We want our own two-handed hedge shears for the home gardener: the person who trims a privet hedge a few times a year, tidies the edge of the lawn, and now buys whatever hangs in the garden centre. Plan on 100,000 a year. It should leave the factory at about 6 euros, so that shops can sell it for 25.

It has to cut soft growth and green stems up to 8 mm, with at least 180 mm of cutting edge that works right out to the tips. A determined user will put 200 N on each grip, and nothing may bend or start to wobble. Keep it under 1.1 kg, because people hold it at shoulder height. Shut, it must go into our 600 mm carton. When it snaps shut it mustn't jar the wrists, and I want at least 50 mm between the grips so that nobody cracks their knuckles. People also run it flat along a hedge top, so keep their hands up out of the leaves. It will be used wet, with gloves, and hung in a damp shed. As it wears, the owner should be able to get it cutting again with one ordinary household spanner.

We have presses, plastics and rubber moulding, grinding, a small machine shop and a paint line. Nearby firms do forging, die casting, heat treatment, plating, wood turning, tube and wire work, and we buy fasteners from the usual catalogues.

**Design reasoning**

## What 200 N does to a pair of shears

Each blade and its handle form one lever about the pivot. The 600 mm carton leaves room for about 224 mm from pivot to tip and 245 mm from pivot to mid-grip. From this I get the load cases:

- **Cutting:** 200 × 245 / 50 = 980 N on a stem 50 mm from the pivot, and 200 × 245 / 224 = 219 N at the tip. An 8 mm stem deep in the throat sits about 21 mm out and can load the pivot with roughly 2.5 kN.
- **Closing:** a stop 88 mm behind the pivot takes 200 × 245 / 88 = 557 N.
- **Rolling:** hands held above the leaves push above the cutting plane. At 29 mm that is 200 × 0.029 = 5.8 Nm, which tries to tip one blade off the other.

## Choosing the layout

| Question | Option | At the brief's limits | Result |
|---|---|---|---|
| Leverage | Compound linkage | More force, but at least one more pivot and link to pay for | Out: 8 mm stems don't justify it at 6 euros |
| | One pivot | 980 N at 50 mm | Chosen |
| Handles | Blade strip, 28 × 3 mm, run to the grip | 0.66 g/mm, the same as the tube, but about 50 times more flexible across | Out; also a longer blank to harden |
| | Flat-oval tube, 28 × 16 × 1.2 mm | 0.66 g/mm, stiff both ways | Chosen |
| Blade strip | 4 mm | Adds about 155 g, giving 1.08 kg | Out: no mass left over |
| | 3 mm, ground to 2.9 | 920 g complete | Chosen |
| Blade pressure | Nut straight on the blades | Almost no travel, so slight wear loses the pressure | Out |
| | Disc springs | Press only round the bolt | Out |
| | Leaf spring | Also presses 79 mm ahead of the bolt | Chosen |
| Tube to tang | Two rivets, 55 mm apart | 0.2 mm of play at each hole becomes 1 mm at mid-grip | Out: it wobbles |
| | Tight plastic plug and one rivet | No clearance to take up | Chosen |

## Edges that touch out to the tips

Both blades use one outline, turned over, which saves tooling. The straight edge is about 204 mm long. Each is bevelled on its outer face at 24 degrees, so the bevel is 2.9 / tan 24° = 6.5 mm wide.

Two flat blades need not touch at the crossing. From 60 mm ahead of the pivot, each blade therefore curves toward the other on a 10 m radius, 1.3 mm at its tip. They spring each other aside and press where they cross.

The upper edge has 40 gullets at 3 mm pitch to keep stems from sliding forward. The lower edge is plain and slices.

## Lifting the hands without parting the blades

Both necks bend up by 8 degrees. The upper one bends 20 mm further back, which brings both handles into one plane.

The neck is 21 mm wide at its narrowest. Bending in its plane gives 200 × 215 / (3 × 21² / 6) = 195 MPa. The roll adds less than 200 MPa however it splits between bending and twist. Steel at 50 HRC yields above 1000 MPa.

The edge lies 13.5 mm from the pivot, so resisting the roll takes 5.8 / 0.0135 = 430 N of clamping. I estimate 520 N from the 2 mm leaf spring when the nut has pressed it down by 1.5 mm, still to be tested. Its feet are 18.7 mm behind and 79 mm ahead of the bolt, so about 100 N goes to the front. A tab in the upper blade makes the spring turn with it.

The bolt has a square neck in the lower blade, so one 13 mm spanner sets the nut. Its thread starts above the spring; the upper blade and spring turn on plain shank.

## Handles that stay tight

Two plastic shells fill the tube round a 21 × 3 mm tang. They clear the bore by 0.3 mm a side, but pointed ridges at each end stand 0.2 mm oversize. The tube flattens their tips and closes the shells on the tang. The ridge pairs are 55 mm apart, so a cut puts 200 × 161 / 55 = 590 N on the rear pair. The tube itself sees 200 × 106 / 504 mm³ = 42 MPa, and S235 yields at 235 MPa.

One rivet keeps the stack from pulling off. A collar covers it and carries the stop.

## A soft stop

Two rubber bumpers meet flat, about 2 degrees after the edges' crossing has passed the tips. The 557 N spreads over about 22 × 10 mm, or 2.5 MPa. Cheeks on the collar keep the rubber's foot from spreading. The bumper's stem also sits 0.2 mm behind the collar's snap tongue and holds it in the tube's hole.

## Making 100,000 a year

This volume pays for dies and moulds.

| Piece | Material | Process | What it asks of the shape |
|---|---|---|---|
| Blades | Steel C45 | Stamped, hardened, ground, hard-chromed, baked | One thickness, rounded corners, holes wider than the strip is thick |
| Leaf spring | Spring steel | Progressive die, hardened, plated, baked | 8 mm bend radii; bent further than it sits |
| Pivot bolt | 16MnCr5 | Cold headed, thread rolled, case-hardened, plated | Steps that leave the die along the axis |
| Tubes | Steel S235 | Stock tube sawn, drilled, powder coated | Holes square to the wall, with room for the coat |
| Tang shells | PA6-GF30 | Injection moulded, two plates | Cored from the tang's side |
| Collars | PP | Injection moulded with slides | Draft; tongue formed by the pocket's slide |
| Bumpers | EPDM | Compression moulded | Rounded edges, shallow barbs |
| Grip cores | PP | Injection moulded over a long slide | Drafted bore, hollow hook |
| Grip skins | TPE | Moulded over the core | 1.2 mm on the shaft, keyed through a hole |

I buy the M8 lock nut, the 8.4 × 18 × 1.5 mm washer and the 5 × 20 mm semi-tubular rivets.

## Order of assembly

1. Slip the collar over the tang and 16 mm up the neck.
2. Lay on the shells and press on the tube. The neck's shoulder meets only one side of the tube, so the press needs its own depth stop.
3. Set the rivet, slide the collar back until it snaps, and press in the bumper.
4. Drive on the grip, its skin already moulded on, until its inner step meets the tube's end.
5. Put the bolt up through the lower blade; add the upper blade, spring, washer and nut. Adjust and oil.

## Check against the brief

- **Cutting edge, 180 mm:** met, 204 mm.
- **Cutting to the tips:** to be tested; it relies on the blades springing aside.
- **8 mm stems:** to be tested.
- **200 N on each grip:** neck and tube hold by the sums above. The rest of the load path is to be tested; I expect the blades to part at about 240 N.
- **Mass, 1.1 kg:** met, 920 g.
- **600 mm carton:** met, 545 mm shut.
- **50 mm between grips:** met, about 68 mm at the closest point.
- **No jar:** to be tested.
- **Hands out of the leaves:** missed. At mid-grip the underside is only about 17 mm above the cut, and a gloved finger under it is about 20 mm thick. Before release the necks must bend up more steeply and the spring be worked out again with them, as each millimetre gained asks for 200 / 13.5 = 15 N more clamping. The model doesn't have the steeper necks yet: it still has necks bent by 8 degrees, with the spring worked out for them.
- **One spanner:** met for the blades' pressure, 13 mm; a blunt edge still needs a stone. The spring's rear leg is stiff, so a quarter turn too far raises the load sharply.
- **Wet, with gloves:** hold to be tested; the grips have ribbed TPE pads and a hooked end.
- **Damp shed:** missed at the edge. Blades that were only oiled would rust all over if neglected, so both are to be hard-chromed and baked once ground; the model still shows them in plain steel. But a stone takes the chrome off the edge, which then rusts unless it is oiled. Either the blades change to a hardenable stainless steel, or the buyer must be asked whether an edge that needs oil will do. Before release the chromed edge must be tested and the price of the chrome set against the 6 euros.
- **6 euros:** not costed; pieces, finishes and assembly have to be priced before release. The shared blade outline, stock tube and single pivot serve it.

Three more weak spots stay open. There is no opening stop: at about 114 degrees between the edges, a neck runs against the other blade. The blades need a stop lug. Only barb friction holds the bumpers, so the collar's pocket needs an undercut for the barbs. The washer under the nut is plain, so the nylon ring alone keeps the setting. A washer keyed to the bolt would keep the turning spring from dragging the nut.

design.py (build123d, millimetres) builds the pieces and their assembly, and ends with product, the parts list, where each made piece names the folder of its shop programs. Its other words: bodies: what moves as one, the first standing still; joins: how the copies of a body hold; joints: a tree, each at 0 in the pose drawn; holds_by: the pair that keeps a setting, or hand, or load; stops: copies that meet at the end of a range; order: each copy with the way it comes from, and how far; show: about six seconds of the product at work; stands: false if it is held, hung or bolted down; set: formed after fitting; yearly: how many are made in a year; spec: the ratings, loads, sizes and flows of such a product.

FILE: design.py
"""Two-handed hedge shears: two blades on one bolt, a leaf spring that presses them together, and oval tube handles."""
from functools import cache
from math import cos, degrees, radians, sin, tan

from build123d import *


OPENING, SHUT, WIDE = 24, -19, 90  # the angle between the edges as drawn, and the travel each way
PIVOT_Z = 8

# Blades: pivot at the origin, edge along x, sliding face on z = 0. Corners are (x, y, radius).
STRIP, FACE_STOCK = 3, 0.1  # the strip, and what is ground off its sliding face
BLADE_T, BLADE_MID = STRIP - FACE_STOCK, STRIP / 2 - FACE_STOCK
EDGE_Y, BACK_X, BACK_Y, TIP_ANGLE, TIP_R = -13.5, 178, 18, 30, 3
TIP_X = BACK_X + (BACK_Y - EDGE_Y) / tan(radians(TIP_ANGLE))
BEVEL_X, BEVEL_ANGLE = 17, 24
BOW_X, BOW_R = 60, 10000  # the set: from here each blade curves toward the other, by 1.3 at its tip, so the edges press where they cross
BOW_ANGLE = degrees((TIP_X - BOW_X) / BOW_R)
GULLET_XS = range(42, 160, 3)
GULLET_W, GULLET_DEPTH, GULLET_ANGLE = 2.6, 0.9, 26
NECK_INNER = [(-10, 14.5, 22), (-45, -13, 36)]
NECK_OUTER = [(-39, -33, 62), (-8.5, EDGE_Y, 12)]
CRANK, CRANK_R, LOWER_CRANK_X = 8, 12, -29  # both necks bend up from the cutting plane, by an angle
UPPER_CRANK_X = LOWER_CRANK_X - 2 * BLADE_MID / tan(radians(CRANK))  # brings both handles into one plane
FACE_END_X = LOWER_CRANK_X + 1
PIVOT_HOLE, SQUARE_R, TAB_HOLE = 8.2, 1.5, 4.5

# Handles: x = 0 at the collar's front, +y away from the other handle
SPLAY, HANDLE_X, HANDLE_Y, NECK_IN = 8, -74.5, -16.5, -17
TUBE_W, TUBE_L = 28, 218
TUBE_H, TUBE_WALL = 16, 1.2
CORE_DRAFT, BORE_PLAY = 0.5, 0.1
RIDGE_W, LEAD = 2, 6  # the plastics hold the tube by ridges with a lead-in
CRUSH, NIP = 0.2, 0.04  # ridges are so tight a side: driven on (grip), and pushed on (collar)
TANG_L, TANG_W = 90, 21
RIVET_X, RIVET_HOLE, TUBE_HOLE = -48, 5.2, 5.4  # under the collar; the tube's holes have room for its coat
RIVET_D, RIVET_HEAD, RIVET_K, RIVET_ROLL, RIVET_BORE = 5, 9.5, 1, 7.5, 3.5  # DIN 7338 B
SHELL_X, SHELL_WALL, SHELL_GAP, SHELL_PLAY = -5, 2.3, 0.2, 0.3  # two shells fill the tube round the tang, so far clear of its bore a side
SHELL_RIDGE_XS, SHELL_RIDGE_L, SHELL_CRUSH = (SHELL_X, -60), 25, 0.2  # pointed ridges at both ends carry the handle, so tight a side
CELL_XS, CELL_L = (-16, -34.5, -61.5, -80), 16  # they core out the shells, which stay solid at the rivet

# Collar and bumper
COLLAR_L, COLLAR_SLANT, COLLAR_WALL, COLLAR_R, DRAFT = 56.5, 21, 3, 1, 1
COLLAR_FRONT, COLLAR_REAR = (31.5, 24), (32.5, 25)  # width, thickness
RIM_L, RIM_H = 4.5, 0.6
SEAT_FRONT, SEAT_REAR, BOSS_FOOT, BOSS_R, BOSS_T = (0, -22.5), (-30, -25), (-42, -14.5), 13, 14
FRAME = [(-0.05, -4, 1), (-37, -4, 1), (-22, -27, 1.5), (-4.5, -25.5, 2), (-0.05, -23, 1.5)]  # two ribs and the cheek between them
RECESS = [(-4.5, -2, 1), (-34.5, -2, 1), (-20.5, -23.5, 1), (-4.5, -22, 1)]
FRAME_T, CHEEK_T, BOSS_EDGE_R = 23, 18, 3.5
POCKET_X, POCKET_Y, POCKET_L, POCKET_T = -15.5, -10, 25, 8.5  # for the bumper's stem
SLOT_PLAY, PARK = 0.3, 16  # the collar is slid PARK up the neck while the rivet is set
CHANNEL_W, CHANNEL_H = 10.2, 1.1  # room for the rivet's heads
CATCH_X, CATCH_D, CATCH_HOLE, CATCH_DEPTH, CATCH_BACK = -22.5, 6, 6.8, 0.8, -15.8  # a tongue in the pocket snaps into a hole in the tube
PAD_L, PAD_T, PAD_R, PAD_HEEL_R = 27, 13.4, 1.5, 4
PAD_FRONT, PAD_REAR = ((x, HANDLE_Y + (HANDLE_X + x) * tan(radians(SPLAY + (OPENING + SHUT) / 2))) for x in (0, -PAD_L))  # the faces meet flat
STEM_Y, STEM_PLAY, BARB_YS, BARB_L, BARB_NIP = CATCH_BACK - 0.2, 0.3, (-16.5, -19.5), 2.5, 0.4  # the stem keeps the tongue down

# Grip: x = 0 at its rear end. Rows are flat-oval sections, like the tube's: x, inner y, outer y, thickness.
GRIP_X, MOUTH_X, MOUTH_SLANT, MOUTH_R = -254, 143, 25, 1
SHAFT = (-17.5, 17.5, 23)
HOOK = [(0, -20, -12, 3.5), (1, -21.5, -6.5, 7), (3, -22, -2, 11), (6, -21, 2.5, 14.7), (9, -19, 5.8, 17), (12, -18, 8.3, 18.8),
        (18, -17.5, 12, 21), (24, -17.5, 14.8, 22.1), (30, -17.5, 16.5, 22.6), (36, -17.5, 17.3, 22.9), (42, *SHAFT)]
FLARE = [(129, *SHAFT), (134, -17.5, 19.5, 24), (152, -17.2, 16.8, 22.5)]
OUTER_PAD = [(0, -22), (45, -1.5), (114, -1.5), (135, 21)]  # the edges of the skin: arc, line, arc
INNER_PAD = [(12, -20), (32, -11.5), (112, -11.5), (124, -20)]
SKIN_T, RIB_XS, RIB_R, RIB_RISE, RIB_SPINE = 1.2, range(18, 127, 6), 2.5, 0.7, 0.2
FLOOR_X = -GRIP_X - COLLAR_WALL - TUBE_L  # the grip is driven on until the tube's end meets this step
HOLLOW = [(7, -11, -3.5, 6), (13, -11.2, 3.8, 11.5), (21, -11.4, 9, 14.2), (FLOOR_X, -11.6, 12, 15.2)]  # cores out the hook
LINK_Y, LINK_D, LINK_L = -14.5, 3, 24  # the hole through which the skin's two pads join

# Leaf spring, as fitted, where the nut has pressed it down by 1.5 mm, level, to about 520 N: the underside of its flat middle on z = 0
SPRING_T, SPRING_RISE, SPRING_R, SPRING_DROP = 2, 5, 8, 35  # the strip and its bends
SPRING_W, SPRING_TIP_W, SPRING_TAPER_X, SPRING_TURN = 23, 7, 22, 4
SPRING_REAR_X, SPRING_FRONT_X, SPRING_HOLE, TAB_W, TAB_L = -9, 69.5, 8.4, 3, 2.5
REAR_FREE = 2  # free, the stiff rear leg is bent so much further and stands 5.2 high
ARM_XS, ARM_FREE = (46, 16), 4  # free, the long arm is bent down so much at both places and stands 11.7 high; fitted, it is drawn flat
WINDOW = [(38, 1.8, 2), (20.5, 4.3, 3.6)]  # one side of the teardrop
SPRING_BEND = radians(SPRING_DROP) * (SPRING_R + SPRING_T / 2)
SPRING_LEG = (SPRING_RISE - SPRING_R * (1 - cos(radians(SPRING_DROP)))) / sin(radians(SPRING_DROP))
SPRING_REACH = SPRING_R * sin(radians(SPRING_DROP)) + SPRING_LEG * cos(radians(SPRING_DROP))
TAB_AT = Vector(SPRING_REAR_X - SPRING_REACH - TAB_L / 2, 0).rotate(Axis.Z, SPRING_TURN)

# Pivot: thread M8 x 1.25, nut ISO 7040. The bolt's head bears on z = 0.
THREAD_D, THREAD_PITCH, BOLT_L, POINT = 8, 1.25, 27, 0.6
THREAD_Z = 2 * BLADE_T + SPRING_RISE + SPRING_T  # blade and spring both turn on the plain shank
HEAD_D, HEAD_H, HEAD_RIM, SQUARE_AF, SQUARE_L = 17, 4, 1.5, 8.1, 2.6
WASHER_D, WASHER_HOLE, WASHER_T = 18, 8.4, 1.5
NUT_AF, NUT_HEX, NUT_H, NUT_RING_D, NUT_EDGE = 13, 6.8, 9.2, 12.2, 0.8

HANDLE = Rot(0, 0, SPLAY) * Pos(HANDLE_X, HANDLE_Y, BLADE_MID) * Rot(180, 0, 0)  # its place on the flat blank
UPPER_CRANK = (UPPER_CRANK_X, CRANK, CRANK_R + STRIP / 2, BLADE_MID)
LOWER_CRANK = (LOWER_CRANK_X, -CRANK, CRANK_R + STRIP / 2, BLADE_MID)
COLLAR_END = Plane((-COLLAR_L, 0, 0), z_dir=Vector(-1, 0, 0).rotate(Axis.Z, COLLAR_SLANT))
MOUTH = Plane((MOUTH_X, 0, 0), z_dir=Vector(1, 0, 0).rotate(Axis.Z, -MOUTH_SLANT))


def rounded(corners):
    """A face through corners (x, y, radius)."""
    with BuildSketch(mode=Mode.PRIVATE) as sketch:
        with BuildLine():
            Polyline([c[:2] for c in corners], close=True)
        make_face()
        for x, y, r in corners:
            if r:
                fillet(sketch.vertices().sort_by_distance((x, y, 0))[0], r)
    return sketch.face()


def both_sides(corners):
    return corners + [(x, -y, r) for x, y, r in reversed(corners)]


def ovals(rows, ruled=False):
    with BuildPart(mode=Mode.PRIVATE) as body:
        for x, inner, outer, thick in rows:
            with BuildSketch(Plane.YZ.offset(x)), Locations(((inner + outer) / 2, 0)):
                SlotOverall(outer - inner, thick)
        loft(ruled=ruled)
    return body.part


def swing(x, angle, radius, mid, share=1):
    """Where flat strip goes behind a bend that starts at x; radius and height mid are those of its middle plane."""
    axis = mid + (radius if angle > 0 else -radius)
    return Pos(x, 0, axis) * Rot(0, angle * share, 0) * Pos(radius * radians(abs(angle)) * share - x, 0, -axis)


def folded(flat, x, angle, radius, mid):
    """The flat blank with all that lies behind x bent up by angle."""
    cuts = [(Plane.YZ.offset(x - radius * radians(abs(angle)) * k / 4), swing(x, angle, radius, mid, k / 4)) for k in range(5)]
    with BuildPart(mode=Mode.PRIVATE) as bent:
        add(flat.split(cuts[0][0], Keep.TOP))
        loft([place * flat.split(cut, Keep.TOP).faces().sort_by(Axis.X)[0] for cut, place in cuts])
        add(cuts[-1][1] * flat.split(cuts[-1][0], Keep.BOTTOM))
    return bent.solid()


def on_handle(x, y):
    return tuple((HANDLE * Pos(x, y)).position)[:2]


def bow(x):
    """How far the set takes the sliding face below z = 0."""
    return max(x - BOW_X, 0) ** 2 / (2 * BOW_R)


def blade_outline():
    """Both blades are cut to one outline. The tube's end stops on the neck's shoulder, which lines up the rivet's holes."""
    half = TANG_W / 2
    tang = [(0, NECK_IN, 3), (-COLLAR_WALL, NECK_IN, 1.5), (-COLLAR_WALL, -half, 1.5), (-TANG_L, -half, 1.5), (-TANG_L, half, 1.5), (0, half, 100)]
    return [(TIP_X, EDGE_Y, TIP_R), (BACK_X, BACK_Y, 5), *NECK_INNER, *[(*on_handle(x, y), r) for x, y, r in tang], *NECK_OUTER]


def blade(crank):
    """What both blades share: blank, rivet hole, bent neck, ground face, bevel and set."""
    outline = rounded(blade_outline())
    with BuildPart() as blank:
        with BuildSketch(Plane.XY.offset(-FACE_STOCK)):
            add(outline)
            with Locations(on_handle(RIVET_X, 0)):
                Circle(RIVET_HOLE / 2, mode=Mode.SUBTRACT)
        extrude(amount=STRIP)
    with BuildPart() as heel:
        add(folded(blank.solid(), *crank))
        with Locations((FACE_END_X, 0, 0)):
            Box(2 * BACK_X, 4 * BACK_Y, STRIP, align=(Align.MIN, Align.CENTER, Align.MAX), mode=Mode.SUBTRACT)
        with BuildSketch(Plane.YZ.offset(BEVEL_X)):
            Polygon((EDGE_Y, 0), (EDGE_Y + STRIP / tan(radians(BEVEL_ANGLE)), STRIP), (EDGE_Y - 1, STRIP), (EDGE_Y - 1, 0), align=None)
        extrude(amount=BOW_X, mode=Mode.SUBTRACT)
        split(bisect_by=Plane.YZ.offset(BOW_X), keep=Keep.BOTTOM)
    with BuildPart() as part:
        with BuildSketch(Plane.YZ.offset(BOW_X)):
            Polygon((EDGE_Y, 0), (2 * BACK_Y, 0), (2 * BACK_Y, BLADE_T), (EDGE_Y + BLADE_T / tan(radians(BEVEL_ANGLE)), BLADE_T), align=None)
        revolve(axis=Axis((BOW_X, 0, -BOW_R), (0, 1, 0)), revolution_arc=BOW_ANGLE)
        extrude(outline, 2 * STRIP, both=True, mode=Mode.INTERSECT)
        add(heel.part)
    return part.part


def make_upper_blade():
    with BuildPart() as part:
        add(blade(UPPER_CRANK))
        Hole(PIVOT_HOLE / 2)
        with Locations(TAB_AT):
            Hole(TAB_HOLE / 2)
        with BuildSketch(mode=Mode.PRIVATE) as notch:
            Polygon((0, GULLET_DEPTH), (-GULLET_W / 2, 0), (-GULLET_W / 2, -1), (GULLET_W / 2, -1), (GULLET_W / 2, 0), align=None)
        gullet = extrude(notch.face(), 3 * STRIP, dir=Vector(0, 1, 0).rotate(Axis.X, GULLET_ANGLE), both=True, mode=Mode.PRIVATE)
        with Locations([(x, EDGE_Y, -bow(x)) for x in GULLET_XS]):
            add(gullet, mode=Mode.SUBTRACT)
    return part.part


def make_lower_blade():
    with BuildPart() as part:
        add(blade(LOWER_CRANK))
        with BuildSketch():  # keys the bolt
            RectangleRounded(PIVOT_HOLE, PIVOT_HOLE, SQUARE_R)
        extrude(amount=STRIP, both=True, mode=Mode.SUBTRACT)
    return part.part


def spring_outline():
    """The rear end bears on the blade on both sides of a tab, which sits in the blade's hole."""
    rear, tip = SPRING_REAR_X - SPRING_BEND - SPRING_LEG, SPRING_FRONT_X + SPRING_BEND + SPRING_LEG
    return both_sides([(tip, SPRING_TIP_W / 2, 3), (SPRING_TAPER_X, SPRING_W / 2, 30), (rear + 4, SPRING_W / 2, 3),
                       (rear, SPRING_W / 4, 2), (rear, TAB_W / 2, 0.75), (rear - TAB_L, TAB_W / 2, 1)])


def make_leaf_spring():
    with BuildPart() as blank:
        with BuildSketch():
            add(rounded(spring_outline()))
            add(rounded(both_sides(WINDOW)), mode=Mode.SUBTRACT)
            Circle(SPRING_HOLE / 2, mode=Mode.SUBTRACT)
        extrude(amount=SPRING_T)
    bend, about = (-SPRING_DROP, SPRING_R + SPRING_T / 2, SPRING_T / 2), Rot(0, 0, 180)
    lipped = about * folded(about * blank.solid(), -SPRING_FRONT_X, *bend)
    with BuildPart() as part:
        add(folded(lipped, SPRING_REAR_X, *bend))
    return part.part


def make_pivot_bolt():
    with BuildPart() as part:
        with BuildSketch(Plane.XZ):
            with BuildLine():
                Polyline((HEAD_D / 2, -HEAD_RIM), (HEAD_D / 2, 0), (THREAD_D / 2, 0), (THREAD_D / 2, BOLT_L - POINT),
                         (THREAD_D / 2 - POINT, BOLT_L), (0, BOLT_L), (0, -HEAD_H))
                TangentArc((0, -HEAD_H), (HEAD_D / 2, -HEAD_RIM), tangent=(1, 0))
            make_face()
        revolve(axis=Axis.Z)
        with BuildSketch():
            RectangleRounded(SQUARE_AF, SQUARE_AF, SQUARE_R)
        extrude(amount=SQUARE_L)
    return part.part


def make_washer():
    with BuildPart() as part:
        with BuildSketch():
            Circle(WASHER_D / 2)
            Circle(WASHER_HOLE / 2, mode=Mode.SUBTRACT)
        extrude(amount=WASHER_T)
    return part.part


def make_lock_nut():
    flat, corner, ring = NUT_AF / 2 - 0.1, NUT_AF / 2 + 1.1, NUT_RING_D / 2
    with BuildPart() as part:
        with BuildSketch(Plane.XZ):
            Polygon((THREAD_D / 2, 0), (flat, 0), (corner, NUT_EDGE), (corner, NUT_HEX - NUT_EDGE), (flat, NUT_HEX), (ring, NUT_HEX),
                    (ring, NUT_H - NUT_EDGE), (ring - NUT_EDGE, NUT_H), (THREAD_D / 2, NUT_H), align=None)
        revolve(axis=Axis.Z)
        with BuildSketch():
            RegularPolygon(NUT_AF / 2, 6, major_radius=False)
        extrude(amount=NUT_H, mode=Mode.INTERSECT)
    return part.part


def make_rivet():
    """As set: the flat head on one face of the tube, the hollow end rolled over on the other."""
    top, rim = TUBE_H / 2, TUBE_H / 2 + RIVET_K
    with BuildPart() as part:
        with BuildSketch(Plane.XZ):
            with BuildLine():
                Polyline((RIVET_HEAD / 2, rim), (RIVET_HEAD / 2, top), (RIVET_D / 2, top), (RIVET_D / 2, -top), (RIVET_ROLL / 2, -top))
                RadiusArc((RIVET_ROLL / 2, -top), (RIVET_BORE / 2, -top), (RIVET_ROLL - RIVET_BORE) / 4)
                Polyline((RIVET_BORE / 2, -top), (0, RIVET_K - top), (0, rim), (RIVET_HEAD / 2, rim))
            make_face()
        revolve(axis=Axis.Z)
    return part.part


def make_tube():
    with BuildPart() as part:
        with BuildSketch(Plane.YZ.offset(-COLLAR_WALL)):
            SlotOverall(TUBE_W, TUBE_H)
            SlotOverall(TUBE_W - 2 * TUBE_WALL, TUBE_H - 2 * TUBE_WALL, mode=Mode.SUBTRACT)
        extrude(amount=-TUBE_L)
        with Locations((RIVET_X, 0)):
            Hole(TUBE_HOLE / 2)
        with Locations(Plane.XZ), Locations((CATCH_X, 0)):  # through both sides, so the tube fits either way up
            Hole(CATCH_HOLE / 2)
    return part.part


def shrunk(x, by):
    """The tube's section at x as a row, smaller all round by so much."""
    return x, by - TUBE_W / 2, TUBE_W / 2 - by, TUBE_H - 2 * by


def shell_body():
    """Half the tube's bore with a tapered end. The ridges are the corners of a block, which stand out of its round sides."""
    end, under = -TANG_L - SHELL_WALL, TUBE_WALL + SHELL_PLAY
    with BuildPart(mode=Mode.PRIVATE) as part:
        add(ovals([shrunk(SHELL_X, under), shrunk(end + LEAD, under), shrunk(end, TUBE_WALL + 1)], ruled=True))
        for x in SHELL_RIDGE_XS:
            for back, tight in ((0, SHELL_CRUSH), (SHELL_RIDGE_L, SHELL_CRUSH), (SHELL_RIDGE_L + LEAD / 2, -2 * SHELL_PLAY)):
                with BuildSketch(Plane.YZ.offset(x - back)):
                    height = (TUBE_H - 2 * TUBE_WALL + 2 * tight) * sin(radians(45))
                    Rectangle(TUBE_W - TUBE_H + height, height)
            loft(ruled=True)
        with Locations((RIVET_X, 0, TUBE_H / 2 - under)):  # a land, on which the rivet clamps the tube's wall
            Cone(RIVET_HEAD / 2 + 1, RIVET_HEAD / 2, SHELL_PLAY - BORE_PLAY, align=(Align.CENTER, Align.CENTER, Align.MIN))
        with BuildSketch(Plane.XY.offset(SHELL_GAP)), Locations(((SHELL_X + end) / 2, 0)):
            Rectangle(SHELL_X - end, 2 * TUBE_W)
        extrude(amount=TUBE_H, taper=DRAFT, mode=Mode.INTERSECT)
    return part.part


def shell_hollow():
    """The groove for the tang, whose end it bears on, the cells and the rivet's hole."""
    with BuildPart(mode=Mode.PRIVATE) as hollow:
        with Locations((-TANG_L, 0, 0)):
            Box(TANG_L + SHELL_X, TANG_W, STRIP, align=(Align.MIN, Align.CENTER, Align.CENTER))
        for x in CELL_XS:
            add(ovals([shrunk(x + side * CELL_L / 2, TUBE_WALL + SHELL_WALL + BORE_PLAY) for side in (-1, 1)]))
        with Locations((RIVET_X, 0)):
            Cylinder(TUBE_HOLE / 2, TUBE_H)
    return hollow.part


def make_tang_shell():
    """Half of the plug: the tube flattens the tips of its ridges and so closes it on the tang's faces and edges."""
    with BuildPart() as part:
        add(shell_body())
        add(shell_hollow(), mode=Mode.SUBTRACT)
    return part.part


def socket(floor, ridge_end, mouth, tight):
    """The drafted bore that takes the tube, with four ridges that grip it and run out as a lead-in."""
    def drafted(x):
        return shrunk(x, -BORE_PLAY - abs(x - floor) * tan(radians(CORE_DRAFT)))

    run_out = ridge_end + (LEAD if mouth > floor else -LEAD)
    with BuildPart(mode=Mode.PRIVATE) as ridges:
        with BuildSketch(Plane.YZ.offset(floor)):
            with Locations([Pos(side * (TUBE_W - TUBE_H) / 2, 0) * Rot(0, 0, turn) for side, turn in ((1, 45), (1, -45), (-1, 135), (-1, -135))]):
                Rectangle(TUBE_H, RIDGE_W, align=(Align.MIN, Align.CENTER))
        extrude(amount=run_out - floor, dir=(1, 0, 0))
        add(ovals([shrunk(floor, tight), shrunk(ridge_end, tight), (run_out, *drafted(mouth)[1:])], ruled=True), mode=Mode.SUBTRACT)
    return ovals([drafted(floor), drafted(mouth)], ruled=True) - ridges.part


def collar_body():
    """The outside of the collar: oval sleeve with a rim at its front, boss and ribs."""
    with BuildPart(mode=Mode.PRIVATE) as rim:
        with BuildSketch(Plane.YZ):
            Ellipse(*(size / 2 + RIM_H for size in COLLAR_FRONT))
        extrude(amount=-RIM_L)
        fillet(rim.edges().filter_by(GeomType.ELLIPSE), COLLAR_R)
    with BuildPart(mode=Mode.PRIVATE) as sleeve:
        for x, (width, thick) in ((-RIM_L / 2, COLLAR_FRONT), (-COLLAR_L - 8, COLLAR_REAR)):
            with BuildSketch(Plane.YZ.offset(x)):
                Ellipse(width / 2, thick / 2)
        loft()
        split(bisect_by=COLLAR_END, keep=Keep.BOTTOM)
        add(rim.part)
    with BuildPart(mode=Mode.PRIVATE) as frame:
        extrude(rounded(FRAME), FRAME_T / 2 + 1, dir=(0, 0, 1), taper=DRAFT)
        with BuildSketch(Plane.YZ):
            Polygon((FRAME[2][1], 0), (0, 0), (0, FRAME_T / 2), (FRAME[2][1], CHEEK_T / 2), align=None)
        extrude(amount=COLLAR_L, both=True, mode=Mode.INTERSECT)
        extrude(Pos(0, 0, BOSS_T / 2) * rounded(RECESS), FRAME_T / 2, dir=(0, 0, 1), taper=-DRAFT, mode=Mode.SUBTRACT)
        mirror(about=Plane.XY)
    with BuildPart(mode=Mode.PRIVATE) as part:
        with BuildSketch():
            with BuildLine():
                heel = (SEAT_REAR[0] + 0.5, SEAT_REAR[1] - 2)
                Polyline(heel, (-COLLAR_WALL, heel[1]), (-COLLAR_WALL, 0), (BOSS_FOOT[0], 0), BOSS_FOOT)
                RadiusArc(BOSS_FOOT, heel, BOSS_R)
            make_face()
        extrude(amount=BOSS_T / 2, dir=(0, 0, 1), taper=DRAFT)
        fillet(part.faces().sort_by(Axis.Z)[-1].edges().filter_by(GeomType.LINE, reverse=True), BOSS_EDGE_R)
        mirror(about=Plane.XY)
        add(frame.part)
        add(bumper_room(), mode=Mode.SUBTRACT)
        add(sleeve.part)
    return part.part

def bumper_room():
    """What lies over the seat, between the cheeks."""
    along = Vector(SEAT_FRONT) - Vector(SEAT_REAR)
    with BuildPart(mode=Mode.PRIVATE) as room:
        with BuildSketch(Plane(SEAT_FRONT, x_dir=along, z_dir=along.cross(Vector(0, 0, 1)))):
            Rectangle(3 * along.length, BOSS_T + 0.2)
        extrude(amount=COLLAR_L, taper=-DRAFT)
    return room.part


def catch_ramp():
    """The tube's section, tapered as the barb's lead-in: it lifts the tongue as the collar is pushed home."""
    return ovals([shrunk(CATCH_X - CATCH_D / 2, -CATCH_DEPTH / 2), shrunk(CATCH_X + CATCH_D / 2, CATCH_DEPTH), shrunk(-COLLAR_WALL, CATCH_DEPTH)], ruled=True)

def catch_barb():
    """A round stud, cut to a ramp behind; its square front bears on the edge of the tube's hole."""
    with BuildPart(mode=Mode.PRIVATE) as barb:
        with BuildSketch(Plane.XZ.offset(-POCKET_Y)), Locations((CATCH_X, 0)):
            Circle(CATCH_D / 2)
        extrude(amount=POCKET_Y - CATCH_BACK)
        add(catch_ramp(), mode=Mode.SUBTRACT)
    return barb.part


def collar_bore():
    mouth, channel_end = -COLLAR_L - 10, RIVET_X + RIVET_HEAD / 2 + 1
    with BuildPart(mode=Mode.PRIVATE) as bore:
        add(socket(-COLLAR_WALL, 2 * LEAD - COLLAR_L, mouth, NIP))
        with BuildSketch(Plane.YZ.offset(channel_end)):
            RectangleRounded(CHANNEL_W, TUBE_H + 2 * CHANNEL_H, 0.4)
        extrude(amount=channel_end - mouth, dir=(-1, 0, 0), taper=-CORE_DRAFT)
        add(catch_barb(), mode=Mode.SUBTRACT)
    return bore.part


def collar_slot():
    with BuildPart(mode=Mode.PRIVATE) as slot:
        with BuildSketch(Plane.YZ), Locations(((TANG_W / 2 + NECK_IN) / 2, 0)):
            RectangleRounded(TANG_W / 2 - NECK_IN + 2 * SLOT_PLAY, STRIP + 2 * SLOT_PLAY, SLOT_PLAY)
        extrude(amount=-COLLAR_WALL)
    return slot.part


def collar_pocket():
    """It leaves the tongue standing on its rear wall, short enough to clear the neck while the collar is parked."""
    with BuildPart(mode=Mode.PRIVATE) as pocket:
        with BuildSketch(Plane.XZ.offset(-POCKET_Y)), Locations((POCKET_X, 0)):
            RectangleRounded(POCKET_L, POCKET_T, PAD_R)
        extrude(amount=POCKET_Y - PAD_REAR[1], taper=-CORE_DRAFT)
        with BuildSketch(Plane.XZ.offset(-POCKET_Y)), Locations((CATCH_X - CATCH_D, 0)):
            SlotCenterToCenter(2 * CATCH_D, CATCH_D)
        extrude(amount=POCKET_Y - CATCH_BACK, mode=Mode.SUBTRACT)
    return pocket.part


def make_collar():
    with BuildPart() as part:
        add(collar_body())
        for room in (collar_bore(), collar_slot(), collar_pocket()):
            add(room, mode=Mode.SUBTRACT)
    return part.part


def make_bumper():
    with BuildPart() as part:
        extrude(rounded([(*SEAT_FRONT, 0), (*SEAT_REAR, 0), (*PAD_REAR, PAD_HEEL_R), (*PAD_FRONT, PAD_HEEL_R / 2)]), PAD_T / 2, both=True)
        seat = part.faces().sort_by(Axis.Y)[-1]
        fillet([e for e in part.edges() - seat.edges() if abs(e.center().Z) > 1], PAD_R)
        with BuildSketch(Plane.XZ.offset(-STEM_Y)), Locations((POCKET_X, 0)):
            RectangleRounded(POCKET_L - 2 * STEM_PLAY, POCKET_T - 2 * STEM_PLAY, PAD_R)
        extrude(amount=STEM_Y - SEAT_REAR[1])
        for y in BARB_YS:
            for at, grow in ((y, -STEM_PLAY), (y - BARB_L, BARB_NIP)):
                with BuildSketch(Plane.XZ.offset(-at)), Locations((POCKET_X, 0)):
                    RectangleRounded(POCKET_L + 2 * grow, POCKET_T + 2 * grow, PAD_R)
            loft()
    return part.part


@cache
def grip_body():
    """The outside of core and skin together, without the ribs."""
    with BuildPart(mode=Mode.PRIVATE) as part:
        add(ovals(HOOK))
        add(ovals([HOOK[-1], *FLARE], ruled=True))
        split(bisect_by=MOUTH, keep=Keep.BOTTOM)
        fillet(part.faces().filter_by(MOUTH).edges(), MOUTH_R)
    return part.part


def link():
    with BuildPart(mode=Mode.PRIVATE) as pin:
        with BuildSketch(Plane.YZ.offset(-1)), Locations((LINK_Y, 0)):
            Circle(LINK_D / 2)
        extrude(amount=LINK_L)
    return pin.part


def pads():
    """The outlines of the skin's two pads, right through the grip."""
    with BuildPart(mode=Mode.PRIVATE) as prisms:
        with BuildSketch():
            for (a, b, c, d), beyond in ((OUTER_PAD, [(-SHAFT[2], OUTER_PAD[3][1])]), (INNER_PAD, [])):
                with BuildLine():
                    TangentArc(b, a, tangent=(-1, 0))
                    Line(b, c)
                    TangentArc(c, d, tangent=(1, 0))
                    Polyline(d, *beyond, a)
                make_face()
        extrude(amount=SHAFT[2], both=True)
    return prisms.part


@cache
def pad_room():
    """Where the pads lie: inside their outlines and outside the core's sunken faces."""
    sunk = [(x + SKIN_T * (1 - x / HOOK[-1][0]), a + SKIN_T, b - SKIN_T, t - 2 * SKIN_T) for x, a, b, t in HOOK]
    with BuildPart(mode=Mode.PRIVATE) as under:
        add(ovals(sunk))
        add(ovals([sunk[-1], (MOUTH_X, *sunk[-1][1:])]))
        with BuildSketch(), Locations((LINK_L, LINK_Y + LINK_D / 2 + 0.2)):  # the inner pad is deeper where the link meets it
            Rectangle(LINK_L - INNER_PAD[0][0], SHAFT[2], align=Align.MAX)
        extrude(amount=SHAFT[2] / 2, both=True, taper=-DRAFT, mode=Mode.SUBTRACT)
    return pads() - under.part


def ribs():
    """Rings that stand out of the outer pad on both shoulders and fade toward its spine."""
    rows = {x: row for x, *row in HOOK}
    with BuildPart(mode=Mode.PRIVATE) as rings:
        for x in RIB_XS:
            _, outer, thick = rows.get(x, SHAFT)
            radius = thick / 2 + RIB_RISE
            with Locations(Pos(x, outer + RIB_SPINE - radius, 0) * Rot(0, 90, 0) * Rot(0, 0, -90)):
                Torus(radius - RIB_R, RIB_R)
    return rings.part


def grip_bore():
    with BuildPart(mode=Mode.PRIVATE) as bore:
        add(socket(FLOOR_X, MOUTH_X - 2 * LEAD, FLARE[-1][0] + 1, CRUSH))
        add(ovals(HOLLOW, ruled=True))
    return bore.part


def make_grip_core():
    with BuildPart() as part:
        add(grip_body())
        for room in (pad_room(), link(), grip_bore()):
            add(room, mode=Mode.SUBTRACT)
    return part.part


def make_grip_skin():
    with BuildPart() as part:
        add(grip_body())
        add(ribs())
        add(pad_room() + link(), mode=Mode.INTERSECT)
    return part.part


PIVOT = Pos(0, 0, PIVOT_Z)
UPPER = PIVOT * Rot(0, 0, OPENING / 2)
LOWER = PIVOT * Rot(0, 0, -OPENING / 2) * Rot(180, 0, 0)
HANDLES = [UPPER * swing(*UPPER_CRANK) * HANDLE, LOWER * swing(*LOWER_CRANK) * HANDLE]
SPRING_Z = BLADE_T + SPRING_RISE

if __name__ == "__main__":
    tube, shell, rivet, collar, bumper = make_tube(), make_tang_shell(), make_rivet(), make_collar(), make_bumper()
    core, skin = make_grip_core(), make_grip_skin()
    assembly = Compound(children=[
        UPPER * make_upper_blade(),  # Upper blade-1
        LOWER * make_lower_blade(),  # Lower blade-1
        UPPER * Pos(0, 0, SPRING_Z) * Rot(0, 0, SPRING_TURN) * make_leaf_spring(),  # Leaf spring-1
        PIVOT * Pos(0, 0, -BLADE_T) * Rot(0, 0, -OPENING / 2) * make_pivot_bolt(),  # Pivot bolt-1
        PIVOT * Pos(0, 0, SPRING_Z + SPRING_T) * make_washer(),  # Washer-1
        PIVOT * Pos(0, 0, SPRING_Z + SPRING_T + WASHER_T) * make_lock_nut(),  # Lock nut-1
        *[place * tube for place in HANDLES],  # Tube
        *[place * Rot(turn, 0, 0) * shell for place in HANDLES for turn in (0, 180)],  # Tang shell
        *[place * Pos(RIVET_X, 0, 0) * rivet for place in HANDLES],  # Rivet
        *[place * collar for place in HANDLES],  # Collar
        *[place * bumper for place in HANDLES],  # Bumper
        *[place * Pos(GRIP_X, 0, 0) * core for place in HANDLES],  # Grip core
        *[place * Pos(GRIP_X, 0, 0) * skin for place in HANDLES],  # Grip skin
    ])


def half(n, blade_copy):
    """Copies, joins and order of assembly of one blade with its handle."""
    tube, rivet, collar, bumper, core, skin = (f"{name}-{n}" for name in ("Tube", "Rivet", "Collar", "Bumper", "Grip core", "Grip skin"))
    shells, axes = [f"Tang shell-{2 * n - 1}", f"Tang shell-{2 * n}"], Plane(HANDLES[n - 1])
    joins = [*[[piece, tube, "press"] for piece in (*shells, collar, core)], [collar, tube, "snap"], [rivet, tube, "stake"],
             [bumper, collar, "press"], [skin, core, "overmould"]]
    steps = [{"put": [blade_copy]},
             *[{"put": [piece], "from": -axes.x_dir, "travel": TANG_L + 5} for piece in (collar, *shells, tube)],
             {"put": [rivet], "from": axes.z_dir, "travel": 25, "aside": {collar: PARK * axes.x_dir}},
             {"put": [bumper], "from": -axes.y_dir, "travel": 15},  # once the collar has snapped home
             {"group": f"grip {n}", "steps": [{"put": [core]}, {"put": [skin], "in_place": "poured"}]},
             {"put": [f"@grip {n}"], "from": -axes.x_dir, "travel": MOUTH_X}]
    return [blade_copy, tube, *shells, rivet, collar, bumper, core, skin], joins, steps


(upper_copies, upper_joins, upper_steps), (lower_copies, lower_joins, lower_steps) = half(1, "Upper blade-1"), half(2, "Lower blade-1")
UP = [0, 0, 1]
product = {
    "name": "Hedge shears",
    "yearly": 100000,
    "pieces": {
        "Upper blade": {"folder": "upper_blade", "material": "steel C45", "finish": "steel"},
        "Lower blade": {"folder": "lower_blade", "material": "steel C45", "finish": "steel"},
        "Leaf spring": {"folder": "leaf_spring", "material": "spring steel", "finish": "zinc steel"},
        "Pivot bolt": {"folder": "pivot_bolt", "material": "case-hardening steel 16MnCr5", "finish": "zinc steel",
                       "threads": [{"male": True, "d": THREAD_D, "pitch": THREAD_PITCH, "from": [0, 0, THREAD_Z], "to": [0, 0, BOLT_L]}]},
        "Washer": {"bought": "plain washer NF E 25-514 M, 8.4 x 18 x 1.5, zinc plated", "material": "zinc steel", "finish": "zinc steel", "grams": 2.3},
        "Lock nut": {"bought": "ISO7040 M8", "finish": "zinc steel"},
        "Tube": {"folder": "tube", "material": "mild steel S235", "finish": "#e64e20 paint"},
        "Tang shell": {"folder": "tang_shell", "material": "PA6-GF30", "finish": "black plastic"},
        "Rivet": {"bought": "semi-tubular rivet DIN 7338 B 5 x 20, flat head, steel", "material": "zinc steel", "finish": "zinc steel", "grams": 3.3, "set": True},
        "Collar": {"folder": "collar", "material": "PP", "finish": "#ff7420 plastic"},
        "Bumper": {"folder": "bumper", "material": "rubber EPDM", "finish": "black rubber"},
        "Grip core": {"folder": "grip_core", "material": "PP", "finish": "#ff7420 plastic"},
        "Grip skin": {"folder": "grip_skin", "material": "TPE", "finish": "black rubber"},
    },
    "bodies": {"lower": [*lower_copies, "Pivot bolt-1", "Washer-1", "Lock nut-1"], "upper": [*upper_copies, "Leaf spring-1"]},  # the washer floats
    "joins": upper_joins + lower_joins,
    "joints": [{"name": "cut", "type": "hinge", "on": "lower", "moves": "upper", "at": PIVOT.position, "axis": UP, "range": [SHUT, WIDE],
                "holds_by": ["Upper blade-1", "Lower blade-1"]}],
    "stops": [{"joint": "cut", "at": SHUT, "between": ["Bumper-1", "Bumper-2"]},
              {"joint": "cut", "at": WIDE, "between": ["Upper blade-1", "Lower blade-1"]}],  # no stop as such: a neck runs against the other blade
    "order": [{"group": "upper half", "steps": upper_steps}, *lower_steps,
              {"put": ["Pivot bolt-1"], "from": [0, 0, -1], "travel": BOLT_L + 5},
              *[{"put": [name], "from": UP, "travel": BOLT_L} for name in ("@upper half", "Leaf spring-1", "Washer-1", "Lock nut-1")]],
    "show": [{"move": {"cut": angle}, "seconds": seconds} for angle, seconds in ((45, 1.2), (SHUT, 0.8), (30, 0.9), (SHUT, 0.7), (30, 0.9), (SHUT, 0.7), (0, 0.8))],
    "stands": False,
    "spec": {"grams": 920, "loads": [{"joint": "cut", "newtons": 200}]},
}
